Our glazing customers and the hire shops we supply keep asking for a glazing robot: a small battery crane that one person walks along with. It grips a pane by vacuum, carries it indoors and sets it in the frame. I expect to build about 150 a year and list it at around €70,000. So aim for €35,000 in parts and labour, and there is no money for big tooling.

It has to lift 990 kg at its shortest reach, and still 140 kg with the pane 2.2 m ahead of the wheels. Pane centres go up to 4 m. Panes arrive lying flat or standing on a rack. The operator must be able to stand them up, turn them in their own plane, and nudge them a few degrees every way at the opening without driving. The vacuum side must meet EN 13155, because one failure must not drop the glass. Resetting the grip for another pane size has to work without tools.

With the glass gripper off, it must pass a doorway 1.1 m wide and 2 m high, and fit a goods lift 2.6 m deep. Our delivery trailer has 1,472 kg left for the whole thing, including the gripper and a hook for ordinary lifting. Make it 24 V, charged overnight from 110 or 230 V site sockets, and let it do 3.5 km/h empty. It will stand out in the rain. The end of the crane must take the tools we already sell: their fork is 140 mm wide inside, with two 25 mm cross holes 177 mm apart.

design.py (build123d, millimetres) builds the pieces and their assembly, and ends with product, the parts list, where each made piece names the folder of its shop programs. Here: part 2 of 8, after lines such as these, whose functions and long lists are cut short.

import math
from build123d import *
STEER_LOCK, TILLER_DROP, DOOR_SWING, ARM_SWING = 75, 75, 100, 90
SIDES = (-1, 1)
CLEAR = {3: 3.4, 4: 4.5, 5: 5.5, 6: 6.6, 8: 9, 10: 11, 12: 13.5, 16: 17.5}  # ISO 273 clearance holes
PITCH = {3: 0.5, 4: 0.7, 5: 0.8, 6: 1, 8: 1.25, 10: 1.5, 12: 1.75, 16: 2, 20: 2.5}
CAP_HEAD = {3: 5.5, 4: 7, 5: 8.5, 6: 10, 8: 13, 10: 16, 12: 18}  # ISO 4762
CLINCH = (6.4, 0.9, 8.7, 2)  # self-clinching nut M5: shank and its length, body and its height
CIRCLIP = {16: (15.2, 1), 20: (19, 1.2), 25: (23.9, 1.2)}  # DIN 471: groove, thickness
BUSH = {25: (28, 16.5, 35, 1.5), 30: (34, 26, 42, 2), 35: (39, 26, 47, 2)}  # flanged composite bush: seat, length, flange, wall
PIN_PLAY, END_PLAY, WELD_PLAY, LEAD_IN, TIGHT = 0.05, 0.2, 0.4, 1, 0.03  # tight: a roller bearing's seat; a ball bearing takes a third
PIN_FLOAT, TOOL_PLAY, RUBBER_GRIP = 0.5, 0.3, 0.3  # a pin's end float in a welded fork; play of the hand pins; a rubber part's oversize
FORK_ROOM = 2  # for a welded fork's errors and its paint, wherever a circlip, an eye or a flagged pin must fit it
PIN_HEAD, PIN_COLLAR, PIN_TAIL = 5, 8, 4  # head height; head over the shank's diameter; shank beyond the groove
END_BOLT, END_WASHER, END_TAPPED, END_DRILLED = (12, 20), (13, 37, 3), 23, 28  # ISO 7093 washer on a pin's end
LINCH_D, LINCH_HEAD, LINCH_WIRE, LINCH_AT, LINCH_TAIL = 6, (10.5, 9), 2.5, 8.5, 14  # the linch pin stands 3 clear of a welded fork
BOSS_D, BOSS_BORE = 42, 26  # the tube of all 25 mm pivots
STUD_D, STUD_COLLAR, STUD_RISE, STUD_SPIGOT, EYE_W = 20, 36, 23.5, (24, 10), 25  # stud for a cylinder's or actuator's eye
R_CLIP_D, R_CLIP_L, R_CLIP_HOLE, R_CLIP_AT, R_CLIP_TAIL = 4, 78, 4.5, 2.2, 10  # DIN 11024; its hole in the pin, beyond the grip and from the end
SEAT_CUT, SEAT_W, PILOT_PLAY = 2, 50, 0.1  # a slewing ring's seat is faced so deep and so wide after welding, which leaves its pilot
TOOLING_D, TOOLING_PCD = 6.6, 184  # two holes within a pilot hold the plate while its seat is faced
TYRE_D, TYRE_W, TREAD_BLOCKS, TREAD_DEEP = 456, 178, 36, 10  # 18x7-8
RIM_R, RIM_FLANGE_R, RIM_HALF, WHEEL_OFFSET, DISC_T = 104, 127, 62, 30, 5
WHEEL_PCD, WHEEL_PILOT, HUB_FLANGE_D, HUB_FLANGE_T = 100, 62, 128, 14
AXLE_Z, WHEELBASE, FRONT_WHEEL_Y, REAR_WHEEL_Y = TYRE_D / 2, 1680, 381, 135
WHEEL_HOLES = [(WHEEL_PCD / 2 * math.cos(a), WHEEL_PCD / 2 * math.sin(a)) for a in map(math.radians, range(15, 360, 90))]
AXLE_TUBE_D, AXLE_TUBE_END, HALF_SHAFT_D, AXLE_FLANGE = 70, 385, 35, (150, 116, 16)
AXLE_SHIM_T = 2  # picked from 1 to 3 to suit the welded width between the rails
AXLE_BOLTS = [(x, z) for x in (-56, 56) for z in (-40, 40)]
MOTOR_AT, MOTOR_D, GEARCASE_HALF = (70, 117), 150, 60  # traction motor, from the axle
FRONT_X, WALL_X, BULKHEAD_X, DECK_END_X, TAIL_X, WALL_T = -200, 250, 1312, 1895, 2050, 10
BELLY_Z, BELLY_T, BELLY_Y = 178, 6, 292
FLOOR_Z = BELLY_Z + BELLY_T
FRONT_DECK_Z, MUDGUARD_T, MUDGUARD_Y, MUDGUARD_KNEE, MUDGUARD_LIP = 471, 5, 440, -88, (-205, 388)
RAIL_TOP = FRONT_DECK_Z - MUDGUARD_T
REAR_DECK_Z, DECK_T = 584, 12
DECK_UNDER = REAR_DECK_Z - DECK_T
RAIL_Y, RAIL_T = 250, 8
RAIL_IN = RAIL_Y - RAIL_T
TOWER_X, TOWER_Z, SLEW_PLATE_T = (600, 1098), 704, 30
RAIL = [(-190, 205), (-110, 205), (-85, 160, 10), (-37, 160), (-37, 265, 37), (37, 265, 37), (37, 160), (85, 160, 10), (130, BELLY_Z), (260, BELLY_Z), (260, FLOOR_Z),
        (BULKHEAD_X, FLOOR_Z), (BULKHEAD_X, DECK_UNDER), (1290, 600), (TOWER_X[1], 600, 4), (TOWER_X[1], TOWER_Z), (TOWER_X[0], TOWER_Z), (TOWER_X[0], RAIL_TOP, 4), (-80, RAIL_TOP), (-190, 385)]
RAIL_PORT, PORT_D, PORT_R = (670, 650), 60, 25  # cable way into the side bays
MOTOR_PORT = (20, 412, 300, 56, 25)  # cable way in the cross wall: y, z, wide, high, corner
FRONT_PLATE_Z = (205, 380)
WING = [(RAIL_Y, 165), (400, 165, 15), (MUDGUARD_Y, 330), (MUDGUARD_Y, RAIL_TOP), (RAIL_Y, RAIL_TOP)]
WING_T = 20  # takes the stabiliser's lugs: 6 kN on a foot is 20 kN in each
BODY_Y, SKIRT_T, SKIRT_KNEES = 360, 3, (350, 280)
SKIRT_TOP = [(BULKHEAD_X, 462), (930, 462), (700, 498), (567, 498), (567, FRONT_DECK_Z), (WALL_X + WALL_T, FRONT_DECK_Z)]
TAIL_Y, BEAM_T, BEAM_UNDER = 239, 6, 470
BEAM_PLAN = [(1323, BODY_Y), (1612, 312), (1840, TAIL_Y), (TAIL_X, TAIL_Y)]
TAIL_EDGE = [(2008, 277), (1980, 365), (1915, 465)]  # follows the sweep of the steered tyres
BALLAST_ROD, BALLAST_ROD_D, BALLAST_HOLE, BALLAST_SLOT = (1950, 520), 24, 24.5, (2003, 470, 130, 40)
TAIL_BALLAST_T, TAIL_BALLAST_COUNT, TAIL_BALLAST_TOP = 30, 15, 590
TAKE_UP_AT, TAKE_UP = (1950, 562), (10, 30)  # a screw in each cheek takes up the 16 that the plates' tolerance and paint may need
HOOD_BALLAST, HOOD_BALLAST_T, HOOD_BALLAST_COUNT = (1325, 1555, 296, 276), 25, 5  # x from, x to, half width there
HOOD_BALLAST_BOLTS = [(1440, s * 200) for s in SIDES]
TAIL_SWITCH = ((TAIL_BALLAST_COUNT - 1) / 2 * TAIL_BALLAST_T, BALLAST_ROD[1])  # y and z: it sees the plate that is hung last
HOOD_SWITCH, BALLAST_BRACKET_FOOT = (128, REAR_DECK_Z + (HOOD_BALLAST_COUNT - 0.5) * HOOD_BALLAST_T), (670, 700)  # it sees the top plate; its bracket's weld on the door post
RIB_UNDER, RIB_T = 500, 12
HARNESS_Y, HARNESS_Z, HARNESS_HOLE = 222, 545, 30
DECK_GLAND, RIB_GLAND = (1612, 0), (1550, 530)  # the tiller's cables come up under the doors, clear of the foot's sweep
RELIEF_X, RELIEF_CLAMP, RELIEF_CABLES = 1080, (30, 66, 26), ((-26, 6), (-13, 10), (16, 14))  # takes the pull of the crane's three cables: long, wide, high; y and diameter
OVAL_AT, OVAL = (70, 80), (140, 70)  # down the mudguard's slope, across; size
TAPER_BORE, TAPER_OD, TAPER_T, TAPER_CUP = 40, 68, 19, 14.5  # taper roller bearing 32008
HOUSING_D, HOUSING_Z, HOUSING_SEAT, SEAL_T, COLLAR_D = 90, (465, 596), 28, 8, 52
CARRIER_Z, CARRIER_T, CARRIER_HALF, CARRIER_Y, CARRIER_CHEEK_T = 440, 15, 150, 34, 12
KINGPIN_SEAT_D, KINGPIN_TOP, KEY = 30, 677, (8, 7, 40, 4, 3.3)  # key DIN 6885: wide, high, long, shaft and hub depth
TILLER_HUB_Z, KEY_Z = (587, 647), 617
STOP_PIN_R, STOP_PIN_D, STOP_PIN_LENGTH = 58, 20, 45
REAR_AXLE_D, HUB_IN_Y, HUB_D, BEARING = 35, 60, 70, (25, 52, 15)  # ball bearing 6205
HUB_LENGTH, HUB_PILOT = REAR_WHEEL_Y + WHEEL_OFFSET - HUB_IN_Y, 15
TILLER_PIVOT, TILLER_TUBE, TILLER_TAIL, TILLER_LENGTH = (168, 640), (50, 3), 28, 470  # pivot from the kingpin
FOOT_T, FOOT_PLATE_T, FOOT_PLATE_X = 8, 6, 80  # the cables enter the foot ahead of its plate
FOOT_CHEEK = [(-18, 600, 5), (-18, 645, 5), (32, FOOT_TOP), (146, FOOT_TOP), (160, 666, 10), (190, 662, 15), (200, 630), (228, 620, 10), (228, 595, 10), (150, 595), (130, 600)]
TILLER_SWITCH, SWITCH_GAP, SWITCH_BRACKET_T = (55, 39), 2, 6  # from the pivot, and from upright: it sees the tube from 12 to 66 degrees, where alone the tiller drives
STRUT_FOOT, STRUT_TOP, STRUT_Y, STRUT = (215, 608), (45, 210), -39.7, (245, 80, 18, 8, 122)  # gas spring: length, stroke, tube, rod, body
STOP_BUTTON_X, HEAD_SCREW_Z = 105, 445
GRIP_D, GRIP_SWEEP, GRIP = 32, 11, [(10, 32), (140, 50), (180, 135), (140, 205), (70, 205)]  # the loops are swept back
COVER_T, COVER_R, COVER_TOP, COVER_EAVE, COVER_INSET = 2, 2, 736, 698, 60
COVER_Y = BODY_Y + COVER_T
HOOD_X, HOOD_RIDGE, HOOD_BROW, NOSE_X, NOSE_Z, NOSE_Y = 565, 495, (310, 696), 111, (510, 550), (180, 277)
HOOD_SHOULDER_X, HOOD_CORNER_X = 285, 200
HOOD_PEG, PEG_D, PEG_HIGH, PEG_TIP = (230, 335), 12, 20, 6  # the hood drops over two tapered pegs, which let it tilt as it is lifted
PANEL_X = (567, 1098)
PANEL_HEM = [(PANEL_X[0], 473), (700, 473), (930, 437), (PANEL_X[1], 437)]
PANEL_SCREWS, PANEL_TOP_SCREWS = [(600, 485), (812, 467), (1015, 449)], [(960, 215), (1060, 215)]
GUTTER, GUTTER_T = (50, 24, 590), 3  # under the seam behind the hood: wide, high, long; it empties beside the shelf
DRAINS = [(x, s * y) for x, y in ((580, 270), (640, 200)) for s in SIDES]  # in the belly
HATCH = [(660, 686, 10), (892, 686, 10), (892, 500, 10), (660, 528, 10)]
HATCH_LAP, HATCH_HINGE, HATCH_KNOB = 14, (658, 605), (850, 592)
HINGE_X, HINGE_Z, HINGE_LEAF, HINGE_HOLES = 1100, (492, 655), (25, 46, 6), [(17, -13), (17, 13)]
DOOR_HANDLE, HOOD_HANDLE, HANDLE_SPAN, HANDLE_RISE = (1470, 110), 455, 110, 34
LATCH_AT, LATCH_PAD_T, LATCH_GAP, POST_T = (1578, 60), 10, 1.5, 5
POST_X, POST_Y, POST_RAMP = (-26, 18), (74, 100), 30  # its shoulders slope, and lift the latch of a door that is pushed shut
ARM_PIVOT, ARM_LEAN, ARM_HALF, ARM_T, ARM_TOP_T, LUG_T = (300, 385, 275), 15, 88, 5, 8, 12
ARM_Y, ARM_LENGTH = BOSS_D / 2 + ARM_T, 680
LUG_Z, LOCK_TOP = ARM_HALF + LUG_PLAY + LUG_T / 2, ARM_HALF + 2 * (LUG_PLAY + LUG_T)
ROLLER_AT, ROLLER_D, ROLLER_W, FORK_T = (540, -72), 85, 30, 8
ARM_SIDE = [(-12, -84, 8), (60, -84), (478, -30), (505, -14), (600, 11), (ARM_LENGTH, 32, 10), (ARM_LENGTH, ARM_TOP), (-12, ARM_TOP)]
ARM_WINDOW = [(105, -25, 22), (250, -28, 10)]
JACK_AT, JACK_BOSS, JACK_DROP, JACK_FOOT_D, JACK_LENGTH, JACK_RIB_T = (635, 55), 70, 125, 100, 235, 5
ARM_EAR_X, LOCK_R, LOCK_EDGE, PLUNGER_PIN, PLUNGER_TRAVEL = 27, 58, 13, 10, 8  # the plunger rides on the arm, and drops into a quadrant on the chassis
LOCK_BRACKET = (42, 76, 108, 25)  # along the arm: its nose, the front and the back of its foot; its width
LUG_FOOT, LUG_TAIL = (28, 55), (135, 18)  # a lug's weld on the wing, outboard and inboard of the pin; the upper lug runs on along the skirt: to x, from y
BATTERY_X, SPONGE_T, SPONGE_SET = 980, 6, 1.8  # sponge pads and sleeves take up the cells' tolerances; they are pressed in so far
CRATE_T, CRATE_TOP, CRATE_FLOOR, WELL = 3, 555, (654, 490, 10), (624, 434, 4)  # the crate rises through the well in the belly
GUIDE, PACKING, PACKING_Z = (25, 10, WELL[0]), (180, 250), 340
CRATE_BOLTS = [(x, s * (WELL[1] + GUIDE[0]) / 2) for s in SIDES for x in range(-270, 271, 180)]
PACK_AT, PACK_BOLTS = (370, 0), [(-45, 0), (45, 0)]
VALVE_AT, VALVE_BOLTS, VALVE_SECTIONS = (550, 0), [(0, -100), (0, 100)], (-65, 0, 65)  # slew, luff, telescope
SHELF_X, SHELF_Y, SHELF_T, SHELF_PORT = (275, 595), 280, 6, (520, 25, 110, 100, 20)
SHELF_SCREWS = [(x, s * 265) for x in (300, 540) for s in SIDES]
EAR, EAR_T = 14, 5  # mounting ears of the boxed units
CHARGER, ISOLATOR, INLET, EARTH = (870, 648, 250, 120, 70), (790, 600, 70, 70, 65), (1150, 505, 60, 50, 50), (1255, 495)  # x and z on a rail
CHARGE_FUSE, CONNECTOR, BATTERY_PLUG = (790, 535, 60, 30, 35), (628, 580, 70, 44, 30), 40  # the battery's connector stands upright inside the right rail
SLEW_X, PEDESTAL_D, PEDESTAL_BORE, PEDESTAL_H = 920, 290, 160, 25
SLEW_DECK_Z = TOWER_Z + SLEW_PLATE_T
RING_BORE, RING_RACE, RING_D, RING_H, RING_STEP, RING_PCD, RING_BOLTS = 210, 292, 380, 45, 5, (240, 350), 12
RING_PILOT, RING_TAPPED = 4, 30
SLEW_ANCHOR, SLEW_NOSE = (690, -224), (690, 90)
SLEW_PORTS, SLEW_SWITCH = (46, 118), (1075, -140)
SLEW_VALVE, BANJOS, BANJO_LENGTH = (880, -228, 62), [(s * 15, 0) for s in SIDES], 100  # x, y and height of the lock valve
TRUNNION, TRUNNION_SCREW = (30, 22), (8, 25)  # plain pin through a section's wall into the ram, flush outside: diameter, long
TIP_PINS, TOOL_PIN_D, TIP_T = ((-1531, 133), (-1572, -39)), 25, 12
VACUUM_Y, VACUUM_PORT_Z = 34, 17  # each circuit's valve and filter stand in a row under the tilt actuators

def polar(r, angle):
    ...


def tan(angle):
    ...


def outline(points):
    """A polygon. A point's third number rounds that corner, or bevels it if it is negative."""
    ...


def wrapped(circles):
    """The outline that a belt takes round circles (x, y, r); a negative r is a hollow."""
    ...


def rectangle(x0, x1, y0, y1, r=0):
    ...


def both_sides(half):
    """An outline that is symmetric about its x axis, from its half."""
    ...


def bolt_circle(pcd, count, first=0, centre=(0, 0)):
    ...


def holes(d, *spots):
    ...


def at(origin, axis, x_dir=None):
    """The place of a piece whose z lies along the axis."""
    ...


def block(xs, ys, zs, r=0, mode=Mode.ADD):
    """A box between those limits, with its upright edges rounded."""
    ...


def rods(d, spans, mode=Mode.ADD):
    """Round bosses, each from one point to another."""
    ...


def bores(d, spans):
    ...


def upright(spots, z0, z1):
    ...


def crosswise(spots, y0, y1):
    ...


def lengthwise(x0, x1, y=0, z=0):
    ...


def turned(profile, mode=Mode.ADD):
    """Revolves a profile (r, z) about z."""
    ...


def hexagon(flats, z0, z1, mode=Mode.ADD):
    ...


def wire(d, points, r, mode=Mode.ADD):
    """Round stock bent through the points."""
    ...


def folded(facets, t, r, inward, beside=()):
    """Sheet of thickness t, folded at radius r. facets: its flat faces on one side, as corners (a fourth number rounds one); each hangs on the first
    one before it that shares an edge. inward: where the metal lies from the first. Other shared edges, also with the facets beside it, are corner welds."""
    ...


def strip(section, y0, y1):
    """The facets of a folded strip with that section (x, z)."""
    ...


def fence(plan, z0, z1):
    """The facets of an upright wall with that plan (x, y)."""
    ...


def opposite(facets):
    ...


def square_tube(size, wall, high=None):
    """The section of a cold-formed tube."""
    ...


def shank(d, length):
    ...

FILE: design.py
def make_hinge_leaf(moving):
    """A leaf of the door hinge, about z; it lies on the panel at -y. The moving leaf's heel stops on the fixed one."""
    wide, high, t = HINGE_LEAF
    way = 1 if moving else -1
    with BuildPart() as leaf:
        block((0, way * wide), (-t, 0), (-high / 2, high / 2))
        bores(2 * t + 0.4, upright([(0, 0)], -high, high))
        knuckles = [(-10, 10)] if moving else [(-high / 2, -10.2), (10.2, high / 2)]
        for span in knuckles:
            rods(2 * t, upright([(0, 0)], *span))
            block((0, way * 2 * t), (-t, 0), span)
        if moving:
            extrude(outline([(0, 0), (12, 0), polar(11, 180 - DOOR_SWING)]), 8, both=True)
            Hole(2.55)
        else:
            rods(5, upright([(0, 0)], -high / 2, high / 2))
        bores(CLEAR[5], crosswise([(way * x, z) for x, z in HINGE_HOLES], -t, 0))
    return leaf.part


def make_lashing_eye():
    with BuildPart() as eye:
        block((-20, 20), (-16, 16), (0, 22), 6)
        wire(11, [(-15, 0, 13), (-26, 0, 13), (-26, -72, 13), (26, -72, 13), (26, 0, 13), (15, 0, 13)], 9)
    return eye.part


def unit_ears(size):
    return [(s * (size[0] + EAR) / 2, 0) for s in SIDES]


def make_boxed_unit(size, fins=0, studs=0, plugs=1, ports=()):
    """The outside of an electrical or pneumatic unit: a case on two screw ears, with fins, terminal studs, plug sockets, and push-in ports in its ends."""
    length, width, high = size
    top = high - 10 * bool(studs or plugs or fins)
    with BuildPart() as unit:
        block((-length / 2, length / 2), (-width / 2, width / 2), (0, top), min(8, width / 4))
        block((-length / 2 - EAR, length / 2 + EAR), (-EAR / 2, EAR / 2), (0, EAR_T), 4)
        for k in range(fins):
            y = (k - (fins - 1) / 2) * (width - 16) / (fins - 1)
            block((-length / 2 + 8, length / 2 - 34), (y - 1.5, y + 1.5), (top, high))
        if studs:
            rods(12, upright([((k - (studs - 1) / 2) * length / (studs + 0.5), width / 2 - 14) for k in range(studs)], top, high))
        for k in range(plugs):
            y = (k - (plugs - 1) / 2) * width / (plugs + 1) - 8 * bool(studs)
            block((length / 2 - 24, length / 2 - 8), (y - 9, y + 9), (top, high), 3)
        for end, y in ports:
            rods(14, lengthwise(end * (length / 2 - 2), end * (length / 2 + 2), y, VACUUM_PORT_Z))
            bores(10, lengthwise(end * (length / 2 - 4), end * (length / 2 + 2), y, VACUUM_PORT_Z))
        bores(CLEAR[5], upright(unit_ears(size), 0, EAR_T))
    return unit.part


# ======================================================================== pins, bosses and cylinders
def make_pin(d, grip):
    """A headed pin with a groove for a DIN 471 ring."""
    r, (groove, t), seat = (d - PIN_PLAY) / 2, CIRCLIP[d], -grip - FORK_ROOM
    with BuildPart() as pin:
        head, end = (d + PIN_COLLAR) / 2, seat - t - 0.1 - PIN_TAIL
        turned([(0, PIN_HEAD), (head, PIN_HEAD, -LEAD_IN), (head, 0), (r, 0), (r, seat), (groove / 2, seat), (groove / 2, seat - t - 0.1), (r, seat - t - 0.1), (r, end, -LEAD_IN), (0, end)])
    return pin.part


def end_hole(z, d=END_BOLT[0], way=1):
    """The tapped hole for an end bolt, in an end at z that faces down (way 1) or up."""
    r, core, tapped_to, drilled_to = d / 2, round(d - PITCH[d], 1) / 2, z + way * END_TAPPED, z + way * END_DRILLED
    return [(r, z), (r, tapped_to), (core, tapped_to), (core, drilled_to), (0, drilled_to)]


def make_capped_pin(d, grip):
    """A headed pin that a washer and a bolt keep in."""
    r, head, end = (d - PIN_PLAY) / 2, (d + PIN_COLLAR) / 2, -grip - PIN_FLOAT
    with BuildPart() as pin:
        turned([(0, PIN_HEAD), (head, PIN_HEAD, -LEAD_IN), (head, 0), (r, 0), (r, end, -LEAD_IN), *end_hole(end)])
    return pin.part


def make_tie_rod(d, half, bolt=END_BOLT[0]):
    """Takes an end bolt in each end."""
    with BuildPart() as rod:
        turned(both_sides([*end_hole(-half, bolt)[::-1], (d / 2, -half, -LEAD_IN)]))
    return rod.part


def make_tool_pin(grip, handle=False):
    """A headed pin with a cross hole for a linch pin; the head of one that is often drawn takes a handle bolt."""
    r, head, end = (TOOL_PIN_D - TOOL_PLAY) / 2, (TOOL_PIN_D + PIN_COLLAR) / 2, -grip - LINCH_AT - LINCH_TAIL
    middle = end_hole(PIN_HEAD, way=-1)[::-1] if handle else [(0, PIN_HEAD)]
    with BuildPart() as pin:
        turned([*middle, (head, PIN_HEAD, -LEAD_IN), (head, 0), (r, 0), (r, end, -2 * LEAD_IN), (0, end)])
        bores(LINCH_D + 0.5, crosswise([(0, -grip - LINCH_AT)], -head, head))
    return pin.part


def make_boss(length, d=BOSS_D, bore=BOSS_BORE, pin=25):
    """A weld-in tube with an H7 seat for a flanged bush at each end."""
    seat, deep, half = BUSH[pin][0] / 2, BUSH[pin][1] + 0.5, length / 2
    with BuildPart() as boss:
        end = [(bore / 2, half - deep), (seat, half - deep), (seat, half, -LEAD_IN / 2), (d / 2, half, -LEAD_IN / 2)]
        turned(both_sides(end))
    return boss.part


def make_stud():
    """Stands on a plate, and carries the eye of a cylinder or actuator."""
    r, (groove, t), seat = (STUD_D - PIN_PLAY) / 2, CIRCLIP[STUD_D], STUD_RISE + EYE_W + 1
    with BuildPart() as stud:
        spigot = (STUD_SPIGOT[0] - WELD_PLAY) / 2
        turned([(0, -STUD_SPIGOT[1]), (spigot, -STUD_SPIGOT[1], -LEAD_IN), (spigot, 0), (STUD_COLLAR / 2, 0), (STUD_COLLAR / 2, STUD_RISE, -LEAD_IN), (r, STUD_RISE), (r, seat),
                (groove / 2, seat), (groove / 2, seat + t + 0.1), (r, seat + t + 0.1), (r, seat + t + PIN_TAIL, -LEAD_IN), (0, seat + t + PIN_TAIL)])
    return stud.part


def make_slew_pin():
    """A headed pin with a cross hole for an R-clip."""
    r, head, hole = (STUD_D - PIN_PLAY) / 2, (STUD_D + PIN_COLLAR) / 2, -SLEW_GRIP - R_CLIP_AT
    with BuildPart() as pin:
        turned([(0, PIN_HEAD), (head, PIN_HEAD, -LEAD_IN), (head, 0), (r, 0), (r, hole - R_CLIP_TAIL, -LEAD_IN), (0, hole - R_CLIP_TAIL)])
        bores(R_CLIP_HOLE, lengthwise(-head, head, z=hole))
    return pin.part


def make_nose_boss():
    """Hangs under the turntable's nose, and holds the slew pin just above the rod's eye."""
    with BuildPart() as boss:
        turned([(STUD_D / 2, 0), (STUD_COLLAR / 2, 0), (STUD_COLLAR / 2, STUD_RISE, -LEAD_IN), (STUD_D / 2, STUD_RISE)])
    return boss.part


def make_trunnion_pin():
    """z = 0 is its outer face; the screw's head lies sunk in it."""
    (d, length), screw = TRUNNION, TRUNNION_SCREW[0]
    with BuildPart() as pin:
        r, sunk = (d - PIN_PLAY) / 2, (CAP_HEAD[screw] + 1) / 2
        turned([(sunk, 0), (r, 0, -LEAD_IN / 2), (r, -length, -LEAD_IN), (CLEAR[screw] / 2, -length), (CLEAR[screw] / 2, -screw - 1), (sunk, -screw - 1)])
    return pin.part


def piston_room(ram):
    """Where the bore of a cylinder or actuator begins and ends, and the piston's length."""
    start, piston = ram["eye"] * 0.7, ram["bore"] * 0.6
    return start, start + piston + ram["stroke"], piston


def barrel(ram, eye_bore=None):
    start, end, _ = piston_room(ram)
    rods(ram["tube"], lengthwise(ram["eye"] / 2 + 1, ram["length"]))
    rods(ram["eye"], crosswise([(0, 0)], -ram["wide"] / 2, ram["wide"] / 2))
    block((0, start), (-min(ram["wide"], ram["rod"]) / 2, min(ram["wide"], ram["rod"]) / 2), (-0.4 * ram["eye"], 0.4 * ram["eye"]))
    bores(ram["bore"], lengthwise(start, end))
    bores(ram["rod"] + 0.1, lengthwise(end, ram["length"]))
    bores(eye_bore or ram["pin"], crosswise([(0, 0)], -ram["wide"], ram["wide"]))


def make_rod(ram, eye=None):
    """A piston rod or an actuator's push tube, from its eye toward -x."""
    (start, _, piston), (eye_d, wide, pin) = piston_room(ram), eye or (ram["eye"], ram["wide"], ram["pin"])
    tail = start - ram["closed"]
    with BuildPart() as rod:
        rods(ram["rod"], lengthwise(tail, -eye_d / 2 - 1))
        rods(ram["bore"] - 0.1, lengthwise(tail, tail + piston))
        rods(eye_d, crosswise([(0, 0)], -wide / 2, wide / 2))
        block((-eye_d / 2 - 2, 0), (-0.35 * ram["rod"], 0.35 * ram["rod"]), (-0.35 * ram["rod"], 0.35 * ram["rod"]))
        bores(pin, crosswise([(0, 0)], -wide, wide))
    return rod.part


# ======================================================================== chassis weldment
def ears_at(x, y, *size):
    return [(x + u, y + v) for u, v in unit_ears(size)]


def make_belly():
    with BuildPart() as plate:
        with BuildSketch():
            add(rectangle(WALL_X + WALL_T, BULKHEAD_X, -BELLY_Y, BELLY_Y))
            holes(CLEAR[10], *[(PACK_AT[0] + x, y) for x, y in PACK_BOLTS], *[(VALVE_AT[0] + x, y) for x, y in VALVE_BOLTS])
            holes(CLEAR[10], *[(BATTERY_X + x, y) for x, y in CRATE_BOLTS])
            holes(20, *DRAINS)
            with Locations((BATTERY_X, 0)):
                RectangleRounded(*WELL, mode=Mode.SUBTRACT)
        extrude(amount=BELLY_T)
    return plate.part


def make_rail():
    with BuildPart() as rail:
        with BuildSketch(Plane.XZ):
            add(outline(RAIL))
            holes(CLEAR[12], *[(x, AXLE_Z + z) for x, z in AXLE_BOLTS])
            holes(5, *ears_at(*CHARGER), *ears_at(*ISOLATOR), *ears_at(*INLET), *ears_at(*CHARGE_FUSE))
            holes(5, *[(CONNECTOR[0], CONNECTOR[1] + up) for up, _ in unit_ears(CONNECTOR[2:])])
            holes(6, EARTH)
            with Locations(RAIL_PORT):
                RectangleRounded(PORT_D, PORT_D, PORT_R, mode=Mode.SUBTRACT)
        extrude(amount=RAIL_T / 2, both=True)
    return rail.part


def make_front_plate():
    with BuildPart() as plate:
        with BuildSketch(Plane.YZ):
            add(rectangle(-RAIL_Y - 6, RAIL_Y + 6, *FRONT_PLATE_Z, 8))
        extrude(amount=WALL_T)
    return plate.part


def make_cross_wall():
    with BuildPart() as wall:
        with BuildSketch(Plane.YZ):
            add(rectangle(-RAIL_IN, RAIL_IN, BELLY_Z, RAIL_TOP))
            with Locations(MOTOR_PORT[:2]):
                RectangleRounded(*MOTOR_PORT[2:], mode=Mode.SUBTRACT)
        extrude(amount=WALL_T)
    return wall.part


def make_wing():
    with BuildPart() as wing:
        with BuildSketch(Plane.YZ):
            add(outline(WING))
        extrude(amount=WING_T / 2, both=True)
    return wing.part


def make_bulkhead():
    with BuildPart() as wall:
        with BuildSketch(Plane.YZ):
            add(rectangle(-BODY_Y, BODY_Y, BELLY_Z, DECK_UNDER))
            holes(HARNESS_HOLE, (HARNESS_Y, HARNESS_Z))
        extrude(amount=WALL_T)
    return wall.part


def make_skirt(side):
    x0, x1, y = WALL_X + WALL_T, BULKHEAD_X, side * BODY_Y
    band = [(x0, y, SKIRT_KNEES[0]), (x1, y, SKIRT_KNEES[0]), *[(x, y, z) for x, z in SKIRT_TOP]]
    section = [(y, SKIRT_KNEES[0]), (side * BELLY_Y, SKIRT_KNEES[1]), (side * BELLY_Y, FLOOR_Z)]
    with BuildPart() as skirt:
        add(folded([band, *[[(x0, *a), (x1, *a), (x1, *b), (x0, *b)] for a, b in zip(section, section[1:])]], SKIRT_T, 4, (0, -side, 0)))
        bores(CLINCH[0], crosswise(PANEL_SCREWS, y, y - side * SKIRT_T))
    return skirt.part


def mudguard_slope():
    """The mudguard's sloping face: x runs down it, z out of it."""
    down = Vector(MUDGUARD_LIP[0] - MUDGUARD_KNEE, 0, MUDGUARD_LIP[1] - FRONT_DECK_Z).normalized()
    return at((MUDGUARD_KNEE, 0, FRONT_DECK_Z), (down.Z, 0, -down.X), down) * Pos(OVAL_AT[0], -OVAL_AT[1])


def make_mudguard():
    deck, slope = strip([(WALL_X + WALL_T, FRONT_DECK_Z), (MUDGUARD_KNEE, FRONT_DECK_Z), MUDGUARD_LIP], -MUDGUARD_Y, MUDGUARD_Y)
    slope[1:3] = [(x, y - math.copysign(15, y), z, 75) for x, y, z in slope[1:3]]
    with BuildPart() as guard:
        add(folded([deck, slope], MUDGUARD_T, 10, (0, 0, -1)))
        with BuildSketch(Plane(mudguard_slope())):
            SlotOverall(OVAL[0] - 50, OVAL[1] - 34, rotation=90)
            with Locations((0, 12 - OVAL[0] / 2)):
                Circle(2.5)
        extrude(amount=-MUDGUARD_T, mode=Mode.SUBTRACT)
        bores(PEG_D + WELD_PLAY, upright([(HOOD_PEG[0], s * HOOD_PEG[1]) for s in SIDES], RAIL_TOP, FRONT_DECK_Z))
    return guard.part


def make_oval_cover():
    with BuildPart() as cover:
        with BuildSketch():
            SlotOverall(*OVAL, rotation=90)
            holes(CLEAR[5], (0, 12 - OVAL[0] / 2))
        extrude(amount=COVER_T)
    return cover.part


def make_sill():
    """The dark band under the hood's nose, which locates the hood."""
    nose, corner = NOSE_X + COVER_T + 0.5, NOSE_Y[1] - 1
    with BuildPart() as sill:
        half = [(HOOD_CORNER_X - 8, -corner - (HOOD_CORNER_X - 8 - nose) * (BODY_Y - NOSE_Y[1]) / (HOOD_CORNER_X - NOSE_X)), (nose, -corner)]
        add(folded(fence(both_sides(half), FRONT_DECK_Z, NOSE_Z[0] + 3), SKIRT_T, 4, (1, 1, 0)))
    return sill.part


def make_slew_plate():
    with BuildPart() as plate:
        with BuildSketch():
            add(rectangle(*TOWER_X, -RAIL_Y, RAIL_Y))
            holes(CLEAR[12], *bolt_circle(RING_PCD[0], RING_BOLTS, 0, (SLEW_X, 0)))
            holes(STUD_SPIGOT[0], SLEW_ANCHOR)
            holes(6, *[(x, s * y) for x, y in PANEL_TOP_SCREWS for s in SIDES])
            holes(8, (RELIEF_X, 0))
            holes(12, SLEW_SWITCH)
            holes(16, *[(SLEW_VALVE[0] + x, SLEW_VALVE[1]) for x, _ in BANJOS])
        extrude(amount=SLEW_PLATE_T)
    return plate.part


def make_pedestal():
    with BuildPart() as ring:
        pilot, top = RING_BORE / 2 - PILOT_PLAY, PEDESTAL_H + RING_PILOT
        turned([(PEDESTAL_BORE / 2, 0), (PEDESTAL_D / 2, 0), (PEDESTAL_D / 2, PEDESTAL_H, -LEAD_IN), (pilot, PEDESTAL_H), (pilot, top, -LEAD_IN), (PEDESTAL_BORE / 2, top)])
        bores(CLEAR[12], upright(bolt_circle(RING_PCD[0], RING_BOLTS), 0, PEDESTAL_H))
        bores(TOOLING_D, upright(bolt_circle(TOOLING_PCD, 2), 0, top))
    return ring.part


def make_ledge():
    with BuildPart() as ledge:
        with BuildSketch():
            add(rectangle(*SHELF_X, RAIL_Y - SHELF_SCREWS[1][1], SHELF_Y - SHELF_SCREWS[1][1]))
            holes(6, *[(x, 0) for x, y in SHELF_SCREWS if y > 0])
        extrude(amount=-RAIL_T)
    return ledge.part


def make_battery_guide():
    """Stiffens an edge of the battery's well, and takes the crate's bolts."""
    wide, t, length = GUIDE
    with BuildPart() as bar:
        with BuildSketch():
            Rectangle(wide, t)
        extrude(amount=length / 2, both=True)
        bores(10, crosswise([(0, x) for x, y in CRATE_BOLTS if y > 0], -t / 2, t / 2))
    return bar.part


def make_gutter():
    wide, high, length = GUTTER
    with BuildPart() as gutter:
        add(folded(strip([(-wide, high), (-wide, 0), (0, 0), (0, high)], -length / 2, length / 2), GUTTER_T, 4, (1, 0, 0)))
    return gutter.part

def make_rear_beam(side):
    plan = [(x, side * y) for x, y in BEAM_PLAN]
    taper = lambda x, z: (x, plan[0][1] + (plan[1][1] - plan[0][1]) * (x - plan[0][0]) / (plan[1][0] - plan[0][0]), z)
    front, middle, cheek = fence(plan, BEAM_UNDER, DECK_UNDER)
    front[:1] = [(*plan[0], BELLY_Z), taper(plan[0][0] + 12, BELLY_Z), (*taper(1412, BEAM_UNDER), 15)]
    y = side * TAIL_Y
    cheek[1:3] = [(1862, y, BEAM_UNDER, 20), (1900, y, 385, 60), (2008, y, 277, 8), (TAIL_X, y, 277, 8), (TAIL_X, y, TAIL_BALLAST_TOP, 8), (DECK_END_X + 1, y, TAIL_BALLAST_TOP), (DECK_END_X + 1, y, DECK_UNDER)]
    with BuildPart() as beam:
        add(folded([middle, front, cheek], BEAM_T, 14, (0, -side, 0)))
        with BuildSketch(Plane.XZ.offset(-y)):
            with Locations(BALLAST_SLOT[:2]):
                SlotOverall(*BALLAST_SLOT[2:], rotation=90)
            with Locations(BALLAST_ROD):
                Circle(BALLAST_HOLE / 2)
            with Locations(TAKE_UP_AT):
                Circle(TAKE_UP[0] / 2)
        extrude(amount=BEAM_T, both=True, mode=Mode.SUBTRACT)
    return beam.part


def make_deck_rib():
    """Carries the kingpin housing; its tab is a steering stop."""
    stop = WHEELBASE + polar(STOP_PIN_R, STEER_LOCK)[0] - STOP_PIN_D / 2
    with BuildPart() as rib:
        with BuildSketch(Plane.XZ):
            front, back = BULKHEAD_X + WALL_T, DECK_END_X - WALL_T
            add(outline([(front, 400), (1420, BEAM_UNDER, 30), (stop, BEAM_UNDER), (stop, RIB_UNDER, 4), (back, RIB_UNDER), (back, DECK_UNDER), (front, DECK_UNDER)]))
            holes(HARNESS_HOLE, RIB_GLAND)
        extrude(amount=RIB_T / 2, both=True)
    return rib.part


def make_tail_plate():
    with BuildPart() as plate:
        with BuildSketch(Plane.YZ):
            add(rectangle(BEAM_T - TAIL_Y, TAIL_Y - BEAM_T, BEAM_UNDER, DECK_UNDER))
            holes(12, TAIL_SWITCH)
        extrude(amount=-WALL_T)
    return plate.part


def make_rear_deck():
    with BuildPart() as deck:
        with BuildSketch():
            add(outline(both_sides([(BULKHEAD_X, BODY_Y), *BEAM_PLAN[:3], (DECK_END_X, TAIL_Y)])))
            holes(HOUSING_D + WELD_PLAY, (WHEELBASE, 0))
            holes(12, *HOOD_BALLAST_BOLTS)
            holes(HARNESS_HOLE, DECK_GLAND)
        extrude(amount=DECK_T)
    return deck.part


def make_kingpin_housing():
    half, seat = (HOUSING_Z[1] - HOUSING_Z[0]) / 2, (TAPER_OD - TIGHT) / 2
    with BuildPart() as housing:
        turned(both_sides([(seat - 4, half - HOUSING_SEAT), (seat, half - HOUSING_SEAT), (seat, half, -LEAD_IN), (HOUSING_D / 2, half, -LEAD_IN)]))
    return housing.part


def make_door_post():
    top = COVER_TOP - COVER_T - LATCH_PAD_T - LATCH_GAP
    with BuildPart() as post:
        flat, leg = POST_Y
        half = [(-leg, REAR_DECK_Z), (-leg, top - (leg - flat) * tan(POST_RAMP)), (-flat, top)]
        add(folded(strip(half + [(-y, z) for y, z in half[::-1]], *POST_X), POST_T, POST_T, (1, 0, 0)))
        bores(PLUNGER_PIN + 1, upright([(s * LATCH_AT[1], 0) for s in SIDES], top - POST_T, top))
    return post.part


# ======================================================================== ballast
def make_tail_ballast():
    with BuildPart() as plate:
        with BuildSketch(Plane.XZ):
            add(outline([(DECK_END_X, TAIL_BALLAST_TOP, 4), (DECK_END_X, BEAM_UNDER), *TAIL_EDGE[::-1], (TAIL_X, TAIL_EDGE[0][1], 8), (TAIL_X, TAIL_BALLAST_TOP, 8)]))
            with Locations(BALLAST_SLOT[:2]):
                SlotOverall(*BALLAST_SLOT[2:], rotation=90, mode=Mode.SUBTRACT)
            holes(BALLAST_HOLE, BALLAST_ROD)
        extrude(amount=TAIL_BALLAST_T / 2, both=True)
    return plate.part


def make_hood_ballast():
    x0, x1, front, back = HOOD_BALLAST
    with BuildPart() as plate:
        with BuildSketch():
            add(outline(both_sides([(x0, front, 15), (x1, back, 15)])))
            holes(CLEAR[12], *HOOD_BALLAST_BOLTS)
            with Locations((x0 + 50, 0)):
                SlotOverall(130, 40, rotation=90, mode=Mode.SUBTRACT)  # hand hold
        extrude(amount=HOOD_BALLAST_T)
    return plate.part


def make_ballast_bracket():
    """Stands on the door post's right leg, and holds the hood ballast's switch."""
    with BuildPart() as bracket:
        with BuildSketch(Plane.YZ):
            add(wrapped([(*HOOD_SWITCH, 13), *[(POST_Y[1], z, 0) for z in BALLAST_BRACKET_FOOT[::-1]]]))
            holes(12, HOOD_SWITCH)
        extrude(amount=-SWITCH_BRACKET_T)
    return bracket.part


# ======================================================================== wheels and transaxle
def make_tyre():
    r, half = TYRE_D / 2, TYRE_W / 2
    with BuildPart() as tyre:
        groove = [(r, 22), (r - 8, 20), (r - 8, 14), (r, 12)]
        turned(both_sides([(RIM_R, RIM_HALF), (RIM_FLANGE_R + 1, RIM_HALF), (140, half - 5, 10), (175, half, 60), (r, half - 8, 18), *groove]))
        for side in SIDES:
            with PolarLocations(r, TREAD_BLOCKS, start_angle=(2 + side) * 90 / TREAD_BLOCKS), Locations((0, 0, side * (half + 18) / 2)):
                Box(2 * TREAD_DEEP, 12, half - 18, mode=Mode.SUBTRACT)
    return tyre.part


def make_rim():
    face, well, lip = WHEEL_OFFSET + DISC_T, RIM_R - 4, RIM_HALF + 4
    with BuildPart() as rim:
        turned([(WHEEL_PILOT / 2, WHEEL_OFFSET), (66, WHEEL_OFFSET), (82, 14), (well, 14), (well, -lip), (RIM_FLANGE_R, -lip), (RIM_FLANGE_R, -RIM_HALF), (RIM_R, -RIM_HALF), (RIM_R, RIM_HALF),
                (RIM_FLANGE_R, RIM_HALF), (RIM_FLANGE_R, lip + 6, 2), (121, lip + 6, 2), (118, lip, 2), (well, lip, 4), (well, 42), (94, 36), (94, 19), (84, 19), (68, face), (WHEEL_PILOT / 2, face)])
        bores(CLEAR[12], upright(WHEEL_HOLES, WHEEL_OFFSET, face))
    return rim.part


def axle_flange(side):
    """The y of a transaxle flange's outer and inner face."""
    return side * (RAIL_IN - AXLE_SHIM_T), side * (RAIL_IN - AXLE_SHIM_T - AXLE_FLANGE[2])


def make_axle_shim():
    """Slides up between a flange and its rail, astride the axle tube."""
    (wide, high, _), slot = AXLE_FLANGE, AXLE_TUBE_D / 2 + 2
    with BuildPart() as shim:
        with BuildSketch():
            add(rectangle(-wide / 2, wide / 2, -high / 2, high / 2, 4))
            add(outline([(-slot, high), (-slot, -slot, slot - 1), (slot, -slot, slot - 1), (slot, high)]), mode=Mode.SUBTRACT)
            holes(CLEAR[12], *AXLE_BOLTS)
        extrude(amount=-AXLE_SHIM_T)
    return shim.part


def make_transaxle():
    """Gear case, differential and axle tubes."""
    with BuildPart() as case:
        with BuildSketch(Plane.XZ):
            add(wrapped([(0, 0, 82), (*MOTOR_AT, MOTOR_D / 2 + 3)]))
        extrude(amount=GEARCASE_HALF, both=True)
        rods(AXLE_TUBE_D, crosswise([(0, 0)], -AXLE_TUBE_END, AXLE_TUBE_END))
        for side in SIDES:
            block((-AXLE_FLANGE[0] / 2, AXLE_FLANGE[0] / 2), axle_flange(side), (-AXLE_FLANGE[1] / 2, AXLE_FLANGE[1] / 2))
            bores(12, crosswise(AXLE_BOLTS, *axle_flange(side)))
            bores(HALF_SHAFT_D + 0.1, crosswise([(0, 0)], side * 20, side * AXLE_TUBE_END))
            bores(BEARING[1] + 0.1, crosswise([(0, 0)], side * (AXLE_TUBE_END - 30.1), side * (AXLE_TUBE_END - 9.9)))
    return case.part


def make_traction_motor():
    with BuildPart() as motor:
        r = MOTOR_D / 2
        turned([(0, 0), (r, 0), (r, 18), (r - 4, 18), (r - 4, 135), (r, 135), (r, 155, 5), (25, 155), (25, 162), (0, 162)])
        rods(12, [((0, 0, z), (0, r + 10, z)) for z in (50, 80, 110)])  # phase studs
    return motor.part


def make_motor_brake():
    with BuildPart() as brake:
        turned([(0, 0), (62, 0), (62, 10), (58, 10), (58, 16), (62, 16), (62, 52, 4), (20, 52), (20, 58), (0, 58)])
    return brake.part


def make_drive_hub():
    """The transaxle's half shaft with its wheel flange; z = 0 is the wheel's middle plane."""
    r, flange, back, end = HALF_SHAFT_D / 2, HUB_FLANGE_D / 2, WHEEL_OFFSET - HUB_FLANGE_T, AXLE_TUBE_END - FRONT_WHEEL_Y
    with BuildPart() as hub:
        turned([(0, 22 - FRONT_WHEEL_Y), (r, 22 - FRONT_WHEEL_Y), (r, end - 30), (BEARING[1] / 2, end - 30), (BEARING[1] / 2, end - 10), (r, end - 10), (r, back), (flange, back), (flange, WHEEL_OFFSET),
                (WHEEL_PILOT / 2 - 0.1, WHEEL_OFFSET), (WHEEL_PILOT / 2 - 0.1, 62, -2), (22, 62), (22, 48), (0, 48)])
        hexagon(27, 48, 60)
        bores(12, upright(WHEEL_HOLES, back, WHEEL_OFFSET))
    return hub.part


# ======================================================================== steering: x from the kingpin
def make_kingpin():
    """Both cones slide on it, as on a wheel spindle, so that the nut sets their play."""
    seat, top, collar = KINGPIN_SEAT_D / 2 - 0.01, TILLER_HUB_Z[1] - 2, HOUSING_Z[0] + HOUSING_SEAT - TAPER_T
    with BuildPart() as pin:
        r, foot = (TAPER_BORE - TIGHT) / 2, CARRIER_Z + CARRIER_T
        turned([(0, CARRIER_Z), (r, CARRIER_Z, -LEAD_IN), (r, foot), (COLLAR_D / 2, foot), (COLLAR_D / 2, collar, -LEAD_IN), (r, collar), (r, TILLER_HUB_Z[0] - 1, -LEAD_IN), (seat, TILLER_HUB_Z[0] - 1),
                (seat, top, -LEAD_IN), (10, top), (10, KINGPIN_TOP, -1.5), (0, KINGPIN_TOP)])
        with BuildSketch(Plane.YZ.offset(KINGPIN_SEAT_D / 2 - KEY[3])), Locations((0, KEY_Z)):
            SlotOverall(KEY[2], KEY[0], rotation=90)
        extrude(amount=KEY[1], mode=Mode.SUBTRACT)
    return pin.part


def make_taper_cup():
    with BuildPart() as cup:
        turned([(28.3, 0), (TAPER_OD / 2, 0, 1), (TAPER_OD / 2, TAPER_CUP), (31.9, TAPER_CUP)])
    return cup.part


def make_taper_cone():
    with BuildPart() as cone:
        turned([(TAPER_BORE / 2, 0), (24, 0), (24, 1), (28.5, 1), (32.3, 16.3), (COLLAR_D / 2, 17.5), (COLLAR_D / 2, TAPER_T), (TAPER_BORE / 2, TAPER_T, 1)])
    return cone.part


def make_carrier_top():
    with BuildPart() as plate:
        with BuildSketch():
            add(rectangle(-CARRIER_HALF, CARRIER_HALF, -CARRIER_Y - 6, CARRIER_Y + 6, 10))
            holes(TAPER_BORE + WELD_PLAY, (0, 0))
            holes(STOP_PIN_D, (STOP_PIN_R, 0))
        extrude(amount=CARRIER_T)
    return plate.part


def make_carrier_cheek():
    with BuildPart() as cheek:
        with BuildSketch(Plane.XZ):
            add(wrapped([(0, AXLE_Z, 42), (CARRIER_HALF - 25, CARRIER_Z - 40, 15), (CARRIER_HALF - 10, CARRIER_Z, 0), (10 - CARRIER_HALF, CARRIER_Z, 0), (25 - CARRIER_HALF, CARRIER_Z - 40, 14.9)]))
            holes(REAR_AXLE_D + WELD_PLAY, (0, AXLE_Z))
        extrude(amount=CARRIER_CHEEK_T / 2, both=True)
    return cheek.part


def make_rear_axle():
    r, (groove, t), seat = BEARING[0] / 2, CIRCLIP[BEARING[0]], HUB_IN_Y + HUB_LENGTH + END_PLAY
    with BuildPart() as axle:
        end = seat + t + PIN_TAIL
        turned(both_sides([(0, end), (r, end, -LEAD_IN), (r, seat + t + 0.1), (groove / 2, seat + t + 0.1), (groove / 2, seat), (r, seat), (r, HUB_IN_Y), (REAR_AXLE_D / 2, HUB_IN_Y, -LEAD_IN)]))
    return axle.part


def make_rear_hub():
    seat, deep, back, end = (BEARING[1] - TIGHT / 3) / 2, BEARING[2], HUB_LENGTH - HUB_FLANGE_T, HUB_LENGTH + HUB_PILOT
    with BuildPart() as hub:
        turned([(seat, 0, -LEAD_IN / 2), (HUB_D / 2, 0, -LEAD_IN), (HUB_D / 2, back), (HUB_FLANGE_D / 2, back, -LEAD_IN), (HUB_FLANGE_D / 2, HUB_LENGTH, -LEAD_IN), (WHEEL_PILOT / 2 - 0.1, HUB_LENGTH),
                (WHEEL_PILOT / 2 - 0.1, end, -LEAD_IN), (seat, end, -LEAD_IN / 2), (seat, HUB_LENGTH - deep), (seat - 3, HUB_LENGTH - deep), (seat - 3, deep), (seat, deep)])
        bores(12, upright(WHEEL_HOLES, back, HUB_LENGTH))
    return hub.part


def make_hub_cap():
    r = BEARING[1] / 2
    with BuildPart() as cap:
        turned([(0, 4), (r + 3, 3, 1), (r + 3, 0), (r, 0), (r, -3), (r + RUBBER_GRIP, -3), (r - 0.5, -8), (r - 2, -8), (r - 2, 1), (0, 2)])
    return cap.part


def make_tiller_hub():
    with BuildPart() as hub:
        turned([(KINGPIN_SEAT_D / 2, TILLER_HUB_Z[0], -LEAD_IN / 2), (COLLAR_D / 2, TILLER_HUB_Z[0], -LEAD_IN), (COLLAR_D / 2, TILLER_HUB_Z[1], -LEAD_IN), (KINGPIN_SEAT_D / 2, TILLER_HUB_Z[1], -LEAD_IN / 2)])
        block((0, KINGPIN_SEAT_D / 2 + KEY[4]), (-KEY[0] / 2, KEY[0] / 2), TILLER_HUB_Z, mode=Mode.SUBTRACT)
    return hub.part


def make_foot_cheek():
    with BuildPart() as cheek:
        with BuildSketch(Plane.XZ):
            add(outline(FOOT_CHEEK))
            holes(16, TILLER_PIVOT)
            holes(6, STRUT_FOOT)
        extrude(amount=FOOT_T / 2, both=True)
    return cheek.part


def tiller_switch_at():
    up, back = polar(*TILLER_SWITCH)
    return TILLER_PIVOT[0] + back, TILLER_PIVOT[1] + up


def make_switch_bracket():
    """Laps the right cheek behind the tiller's pin."""
    with BuildPart() as bracket:
        with BuildSketch(Plane.XZ):
            add(wrapped([(*tiller_switch_at(), 13), (TILLER_PIVOT[0] + 22, TILLER_PIVOT[1] + 6, 7)]))
            holes(12, tiller_switch_at())
        extrude(amount=-SWITCH_BRACKET_T)
    return bracket.part


def make_foot_plate():
    """Holds the stop button; its edge and its underside are the tiller's two stops."""
    with BuildPart() as plate:
        with BuildSketch():
            add(rectangle(FOOT_PLATE_X, TILLER_PIVOT[0] - TILLER_TUBE[0] / 2, -COLLAR_D / 2 - FOOT_T, COLLAR_D / 2 + FOOT_T))
            holes(22.3, (STOP_BUTTON_X, 0))
        extrude(amount=FOOT_PLATE_T)
    return plate.part


def make_stop_button():
    with BuildPart() as body:
        turned([(0, 11), (14.75, 11, -1), (14.75, 0), (11, 0), (11, -47), (0, -47)])
    return body.part


def make_stop_mushroom():
    with BuildPart() as head:
        turned([(0, 11), (9, 11), (9, 20), (20, 22, 1), (20, 33, 6), (0, 36)])
    return head.part


def make_tiller_tube():
    with BuildPart() as tube:
        extrude(Pos(0, 0, -TILLER_TAIL) * square_tube(*TILLER_TUBE), TILLER_TAIL + TILLER_LENGTH, dir=(0, 0, 1))
        bores(16, crosswise([(0, 0)], -TILLER_TUBE[0], TILLER_TUBE[0]))
        bores(CLEAR[8], crosswise([(0, HEAD_SCREW_Z)], -TILLER_TUBE[0], TILLER_TUBE[0]))
    return tube.part


def make_strut_lug():
    with BuildPart() as lug:
        with BuildSketch(Plane.XZ):
            add(wrapped([(0, STRUT_TOP[1] - 2, 6), (*STRUT_TOP, 11), (0, STRUT_TOP[1] + 28, 6)]))
            holes(6, STRUT_TOP)
        extrude(amount=FOOT_T)
    return lug.part


def make_strut_tube():
    _, stroke, tube, rod, body = STRUT
    with BuildPart() as strut:
        rods(tube, lengthwise(20, 20 + body))
        rods(16, crosswise([(0, 0)], -5, 5))
        block((0, 20), (-5, 5), (-5, 5))
        bores(tube - 3, lengthwise(30, 30 + stroke + 12))
        bores(rod + 0.1, lengthwise(30, 20 + body))
        bores(8.1, crosswise([(0, 0)], -5, 5))
    return strut.part


def make_strut_rod():
    length, stroke, tube, rod, _ = STRUT
    with BuildPart() as strut:
        tail = 30 + stroke - length
        rods(rod, lengthwise(tail, -6))
        rods(tube - 3.1, lengthwise(tail, tail + 12))
        rods(16, crosswise([(0, 0)], -5, 5))
        bores(8.1, crosswise([(0, 0)], -5, 5))
    return strut.part


def make_shoulder_screw():
    with BuildPart() as screw:
        shank(6, 10)
        turned([(0, 0), (4, 0), (4, 12), (6.5, 12), (6.5, 17.5, -0.6), (0, 17.5)])
        hexagon(4, 14, 17.5, Mode.SUBTRACT)
    return screw.part


def make_tiller_head():
    """The control head with its two loop grips; z = 0 is the top of the tube."""
    spigot = TILLER_TUBE[0] / 2 - TILLER_TUBE[1] - 0.1
    with BuildPart() as head:
        for z, deep, wide in ((0, 62, 64), (50, 82, 96), (130, 100, 124), (170, 100, 96), (245, 88, 96)):
            with BuildSketch(Plane.XY.offset(z)):
                RectangleRounded(deep, wide, 20)
        loft(ruled=True)
        for side in SIDES:
            wire(GRIP_D, [((y - GRIP[-1][0]) * tan(GRIP_SWEEP), side * y, z) for y, z in GRIP], 38)
        block((-spigot, spigot), (-spigot, spigot), (-45, 0), 4)
        bores(8, crosswise([(0, HEAD_SCREW_Z - TILLER_LENGTH)], -spigot, spigot))
    return head.part


def make_butterfly():
    """The thumb rocker that sets the travel speed."""
    with BuildPart() as rocker:
        with BuildSketch(Plane.XZ.offset(-48)), Locations((0, GRIP[-1][1])):
            add(wrapped([(-42, 16, 10), (0, -9, 26), (44, 14, 11), (0, 14, 22)]))
        extrude(amount=48 - GRIP[-1][0] + 3)
    return rocker.part


def make_belly_button():
    with BuildPart() as button:
        block((-42, 42), (-44, 44), (245, 269), 20)
        fillet(button.edges().group_by(Axis.Z)[-1], 14)
    return button.part


# ======================================================================== stabilisers
def make_arm_side():
    with BuildPart() as plate:
        with BuildSketch(Plane.XZ):
            add(outline(ARM_SIDE))
            add(wrapped(ARM_WINDOW), mode=Mode.SUBTRACT)
        extrude(amount=ARM_T / 2, both=True)
    return plate.part


def make_arm_top():
    with BuildPart() as plate:
        with BuildSketch():
            end, stop = JACK_AT[0] - 45, ARM_PIVOT[0] - WALL_X - WALL_T  # the open arm meets the wing
            add(outline(both_sides([(-29, ARM_Y + 3, 22), (ARM_EAR_X - 14, stop, 8), (ARM_EAR_X + 14, stop, 8), (90, ARM_Y + 2, 30), (end, ARM_Y + 2)])))
            holes(BOSS_D + WELD_PLAY, (0, 0))
            with Locations((end - 110, 0)):
                SlotOverall(130, 22, mode=Mode.SUBTRACT)
        extrude(amount=ARM_TOP_T)
    return plate.part


def make_arm_lug():
    back = WALL_X + WALL_T - ARM_PIVOT[0]
    with BuildPart() as lug:
        with BuildSketch():
            add(wrapped([(back, -LUG_FOOT[0], 0), (0, 0, 26), (back, LUG_FOOT[1], 0)]))
            holes(25, (0, 0))
        extrude(amount=LUG_T / 2, both=True)
    return lug.part


def make_lock_lug():
    """The upper lug, whose quadrant has a hole for the folded and one for the open arm."""
    back, r, (end, edge) = WALL_X + WALL_T - ARM_PIVOT[0], LOCK_R + LOCK_EDGE, LUG_TAIL
    skirt = (ARM_PIVOT[1] - BODY_Y) / math.cos(math.radians(ARM_LEAN)) + (LUG_Z - LUG_T / 2) * tan(ARM_LEAN)
    with BuildPart() as lug:
        with BuildSketch():
            add(outline([(back, skirt), (end, skirt), (end, edge, 5), (r, edge, 4), (r, -r, r), (back / 2, -r, 10), (back, -LUG_FOOT[0])]))
            holes(25, (0, 0))
            holes(PLUNGER_PIN + 0.5, polar(LOCK_R, 0), polar(LOCK_R, -ARM_SWING))
        extrude(amount=LUG_T / 2, both=True)
    return lug.part


def make_lock_bracket():
    """Stands on the arm's top, and holds the plunger over the quadrant."""
    nose, foot, heel, wide = LOCK_BRACKET
    top = LOCK_TOP - ARM_HALF
    with BuildPart() as bracket:
        with BuildSketch(Plane.XZ):
            add(outline([(foot, 0), (heel, 0), (heel, top, 8), (nose, top), (nose, top - LUG_T), (foot, top - LUG_T, 3)]))
        extrude(amount=wide / 2, both=True)
        bores(16, upright([(LOCK_R, 0)], top - LUG_T, top))
    return bracket.part


def make_roller_fork():
    with BuildPart() as plate:
        with BuildSketch():
            add(outline([(-BOSS_D / 2, -BOSS_D / 2, 20), (BOSS_D / 2, -BOSS_D / 2, 20), (BOSS_D / 2, 110), (-BOSS_D / 2, 110)]))
            holes(20, (0, 0))
        extrude(amount=FORK_T / 2, both=True)
    return plate.part


def make_roller():
    with BuildPart() as roller:
        turned(both_sides([(10.1, ROLLER_W / 2, -LEAD_IN / 2), (ROLLER_D / 2, ROLLER_W / 2, -3)]))
    return roller.part


def make_jack_boss():
    with BuildPart() as boss:
        turned(both_sides([(10, JACK_BOSS / 2), (BOSS_D / 2, JACK_BOSS / 2, -LEAD_IN)]))
    return boss.part


def make_jack_foot():
    r = JACK_FOOT_D / 2
    with BuildPart() as foot:
        turned([(0, 0), (r, 0), (r, 8, 3), (17, 20, 6), (15, 42), (10, 42), (10, JACK_LENGTH, -1.5), (0, JACK_LENGTH)])
        for plane in (Plane.XZ, Plane.YZ):  # four ribs
            extrude(plane * outline([(4 - r, 4), (r - 4, 4), (r - 4, 12), (14, 40), (-14, 40), (4 - r, 12)]), JACK_RIB_T / 2, both=True)
        hexagon(10, JACK_LENGTH - 12, JACK_LENGTH, Mode.SUBTRACT)
    return foot.part


# ======================================================================== covers
def hood_facets():
    """The hood's four top facets, and the five of its left cheek."""
    inset = COVER_INSET - BODY_Y
    ridge, brow, nose = (HOOD_RIDGE, inset, COVER_TOP), (HOOD_BROW[0], inset, HOOD_BROW[1]), (NOSE_X, -NOSE_Y[0], NOSE_Z[1])
    back, back_eave, eave = (HOOD_X, inset, COVER_TOP), (HOOD_X, -BODY_Y, COVER_EAVE), (HOOD_RIDGE, -BODY_Y, COVER_EAVE)
    shoulder = (HOOD_SHOULDER_X, -BODY_Y, COVER_EAVE - (HOOD_RIDGE - HOOD_SHOULDER_X) * (COVER_TOP - HOOD_BROW[1]) / (HOOD_RIDGE - HOOD_BROW[0]))
    n = (Vector(nose) - Vector(brow)).cross(Vector(shoulder) - Vector(brow))
    on_bevel = lambda x, y: (x, y, brow[2] - (n.X * (x - brow[0]) + n.Y * (y - brow[1])) / n.Z)
    corner, tip, chin, heel = on_bevel(HOOD_CORNER_X, -BODY_Y), on_bevel(NOSE_X, -NOSE_Y[1]), (NOSE_X, -NOSE_Y[1], NOSE_Z[0] - 8), (HOOD_CORNER_X, -BODY_Y, FRONT_DECK_Z)
    top = [both_sides(half) for half in ([brow, nose], [ridge, brow], [back, ridge], [nose, tip, chin])]
    cheek = [[heel, (HOOD_X, -BODY_Y, FRONT_DECK_Z), back_eave, eave, shoulder, corner], [back_eave, back, ridge, eave], [eave, ridge, brow, shoulder], [shoulder, brow, nose, tip, corner], [corner, tip, chin, heel]]
    return top, cheek


def hood_handle_place():
    fall = Vector(HOOD_RIDGE - HOOD_BROW[0], 0, COVER_TOP - HOOD_BROW[1]).normalized()
    return at((HOOD_HANDLE, 0, COVER_TOP - (HOOD_RIDGE - HOOD_HANDLE) * fall.Z / fall.X), (-fall.Z, 0, fall.X), (0, 1, 0))


def make_hood_top():
    top, cheek = hood_facets()
    with BuildPart() as hood:
        add(folded(top, COVER_T, COVER_R, (0, 0, -1), cheek + opposite(cheek)))
        with BuildSketch(Plane(hood_handle_place())), GridLocations(HANDLE_SPAN, 0, 2, 1):
            Circle(CLEAR[6] / 2)
        extrude(amount=-COVER_T, mode=Mode.SUBTRACT)
    return hood.part


def make_hood_cheek(side):
    top, cheek = hood_facets()
    with BuildPart() as hood:
        add(folded(cheek if side < 0 else opposite(cheek), COVER_T, COVER_R, (0, -side, 0), top))
    return hood.part


def make_hood_lug():
    with BuildPart() as lug:
        with BuildSketch():
            wall = BODY_Y - COVER_T - HOOD_PEG[1]
            add(outline([(-22, wall), (-16, -16, 10), (16, -16, 10), (22, wall)]))
            holes(PEG_D + 0.8, (0, 0))
        extrude(amount=LUG_T / 2)
    return lug.part


def make_hood_peg():
    with BuildPart() as peg:
        turned([(0, -MUDGUARD_T), (PEG_D / 2, -MUDGUARD_T), (PEG_D / 2, LUG_T / 2 - 1), (PEG_TIP / 2, PEG_HIGH), (0, PEG_HIGH)])
    return peg.part


def hinge_screws(x, z, way):
    return [(x + way * dx, z + dz) for dx, dz in HINGE_HOLES]


def make_side_panel(side):
    (x0, x1), y, inset = PANEL_X, side * COVER_Y, side * (COVER_Y - COVER_INSET)
    wall = [(x1, y, COVER_EAVE), (x0, y, COVER_EAVE), *[(x, y, z) for x, z in PANEL_HEM]]
    section = [(y, COVER_EAVE), (inset, COVER_TOP), (side, COVER_TOP)]
    with BuildPart() as panel:
        add(folded([wall, *[[(x0, *a), (x1, *a), (x1, *b), (x0, *b)] for a, b in zip(section, section[1:])]], COVER_T, COVER_R, (0, -side, 0)))
        with BuildSketch(Plane.XY.offset(COVER_TOP)):
            with Locations((SLEW_X, 0)):
                Circle(PEDESTAL_D / 2 + 3)
            if side < 0:  # slots to the middle seam let it slide off past the slew cylinder's stud, the lock valve and the centre switch
                for (x, v, *_), before, behind in ((SLEW_ANCHOR, 22, 22), (SLEW_VALVE, 30, 30), (SLEW_SWITCH, 14, 60)):
                    add(rectangle(x - before, x + behind, v - 22, 40, 12))
        extrude(amount=-COVER_T, mode=Mode.SUBTRACT)
        bores(CLEAR[5], crosswise(PANEL_SCREWS, y, side * BODY_Y))
        bores(CLEAR[6], upright([(x, side * v) for x, v in PANEL_TOP_SCREWS], SLEW_DECK_Z, COVER_TOP))
        bores(CLINCH[0], crosswise([spot for z in HINGE_Z for spot in hinge_screws(HINGE_X, z, -1)], y, side * BODY_Y))
        if side > 0:
            with BuildSketch(Plane.XZ.offset(-y)):
                add(outline(HATCH))
                offset(amount=-HATCH_LAP, kind=Kind.INTERSECTION)
                with Locations(*hinge_screws(*HATCH_HINGE, 1)):
                    Circle(8)  # room for the hatch's nuts
            extrude(amount=COVER_T, mode=Mode.SUBTRACT)
            bores(CLINCH[0], crosswise(hinge_screws(*HATCH_HINGE, -1), y, side * BODY_Y))
    return panel.part
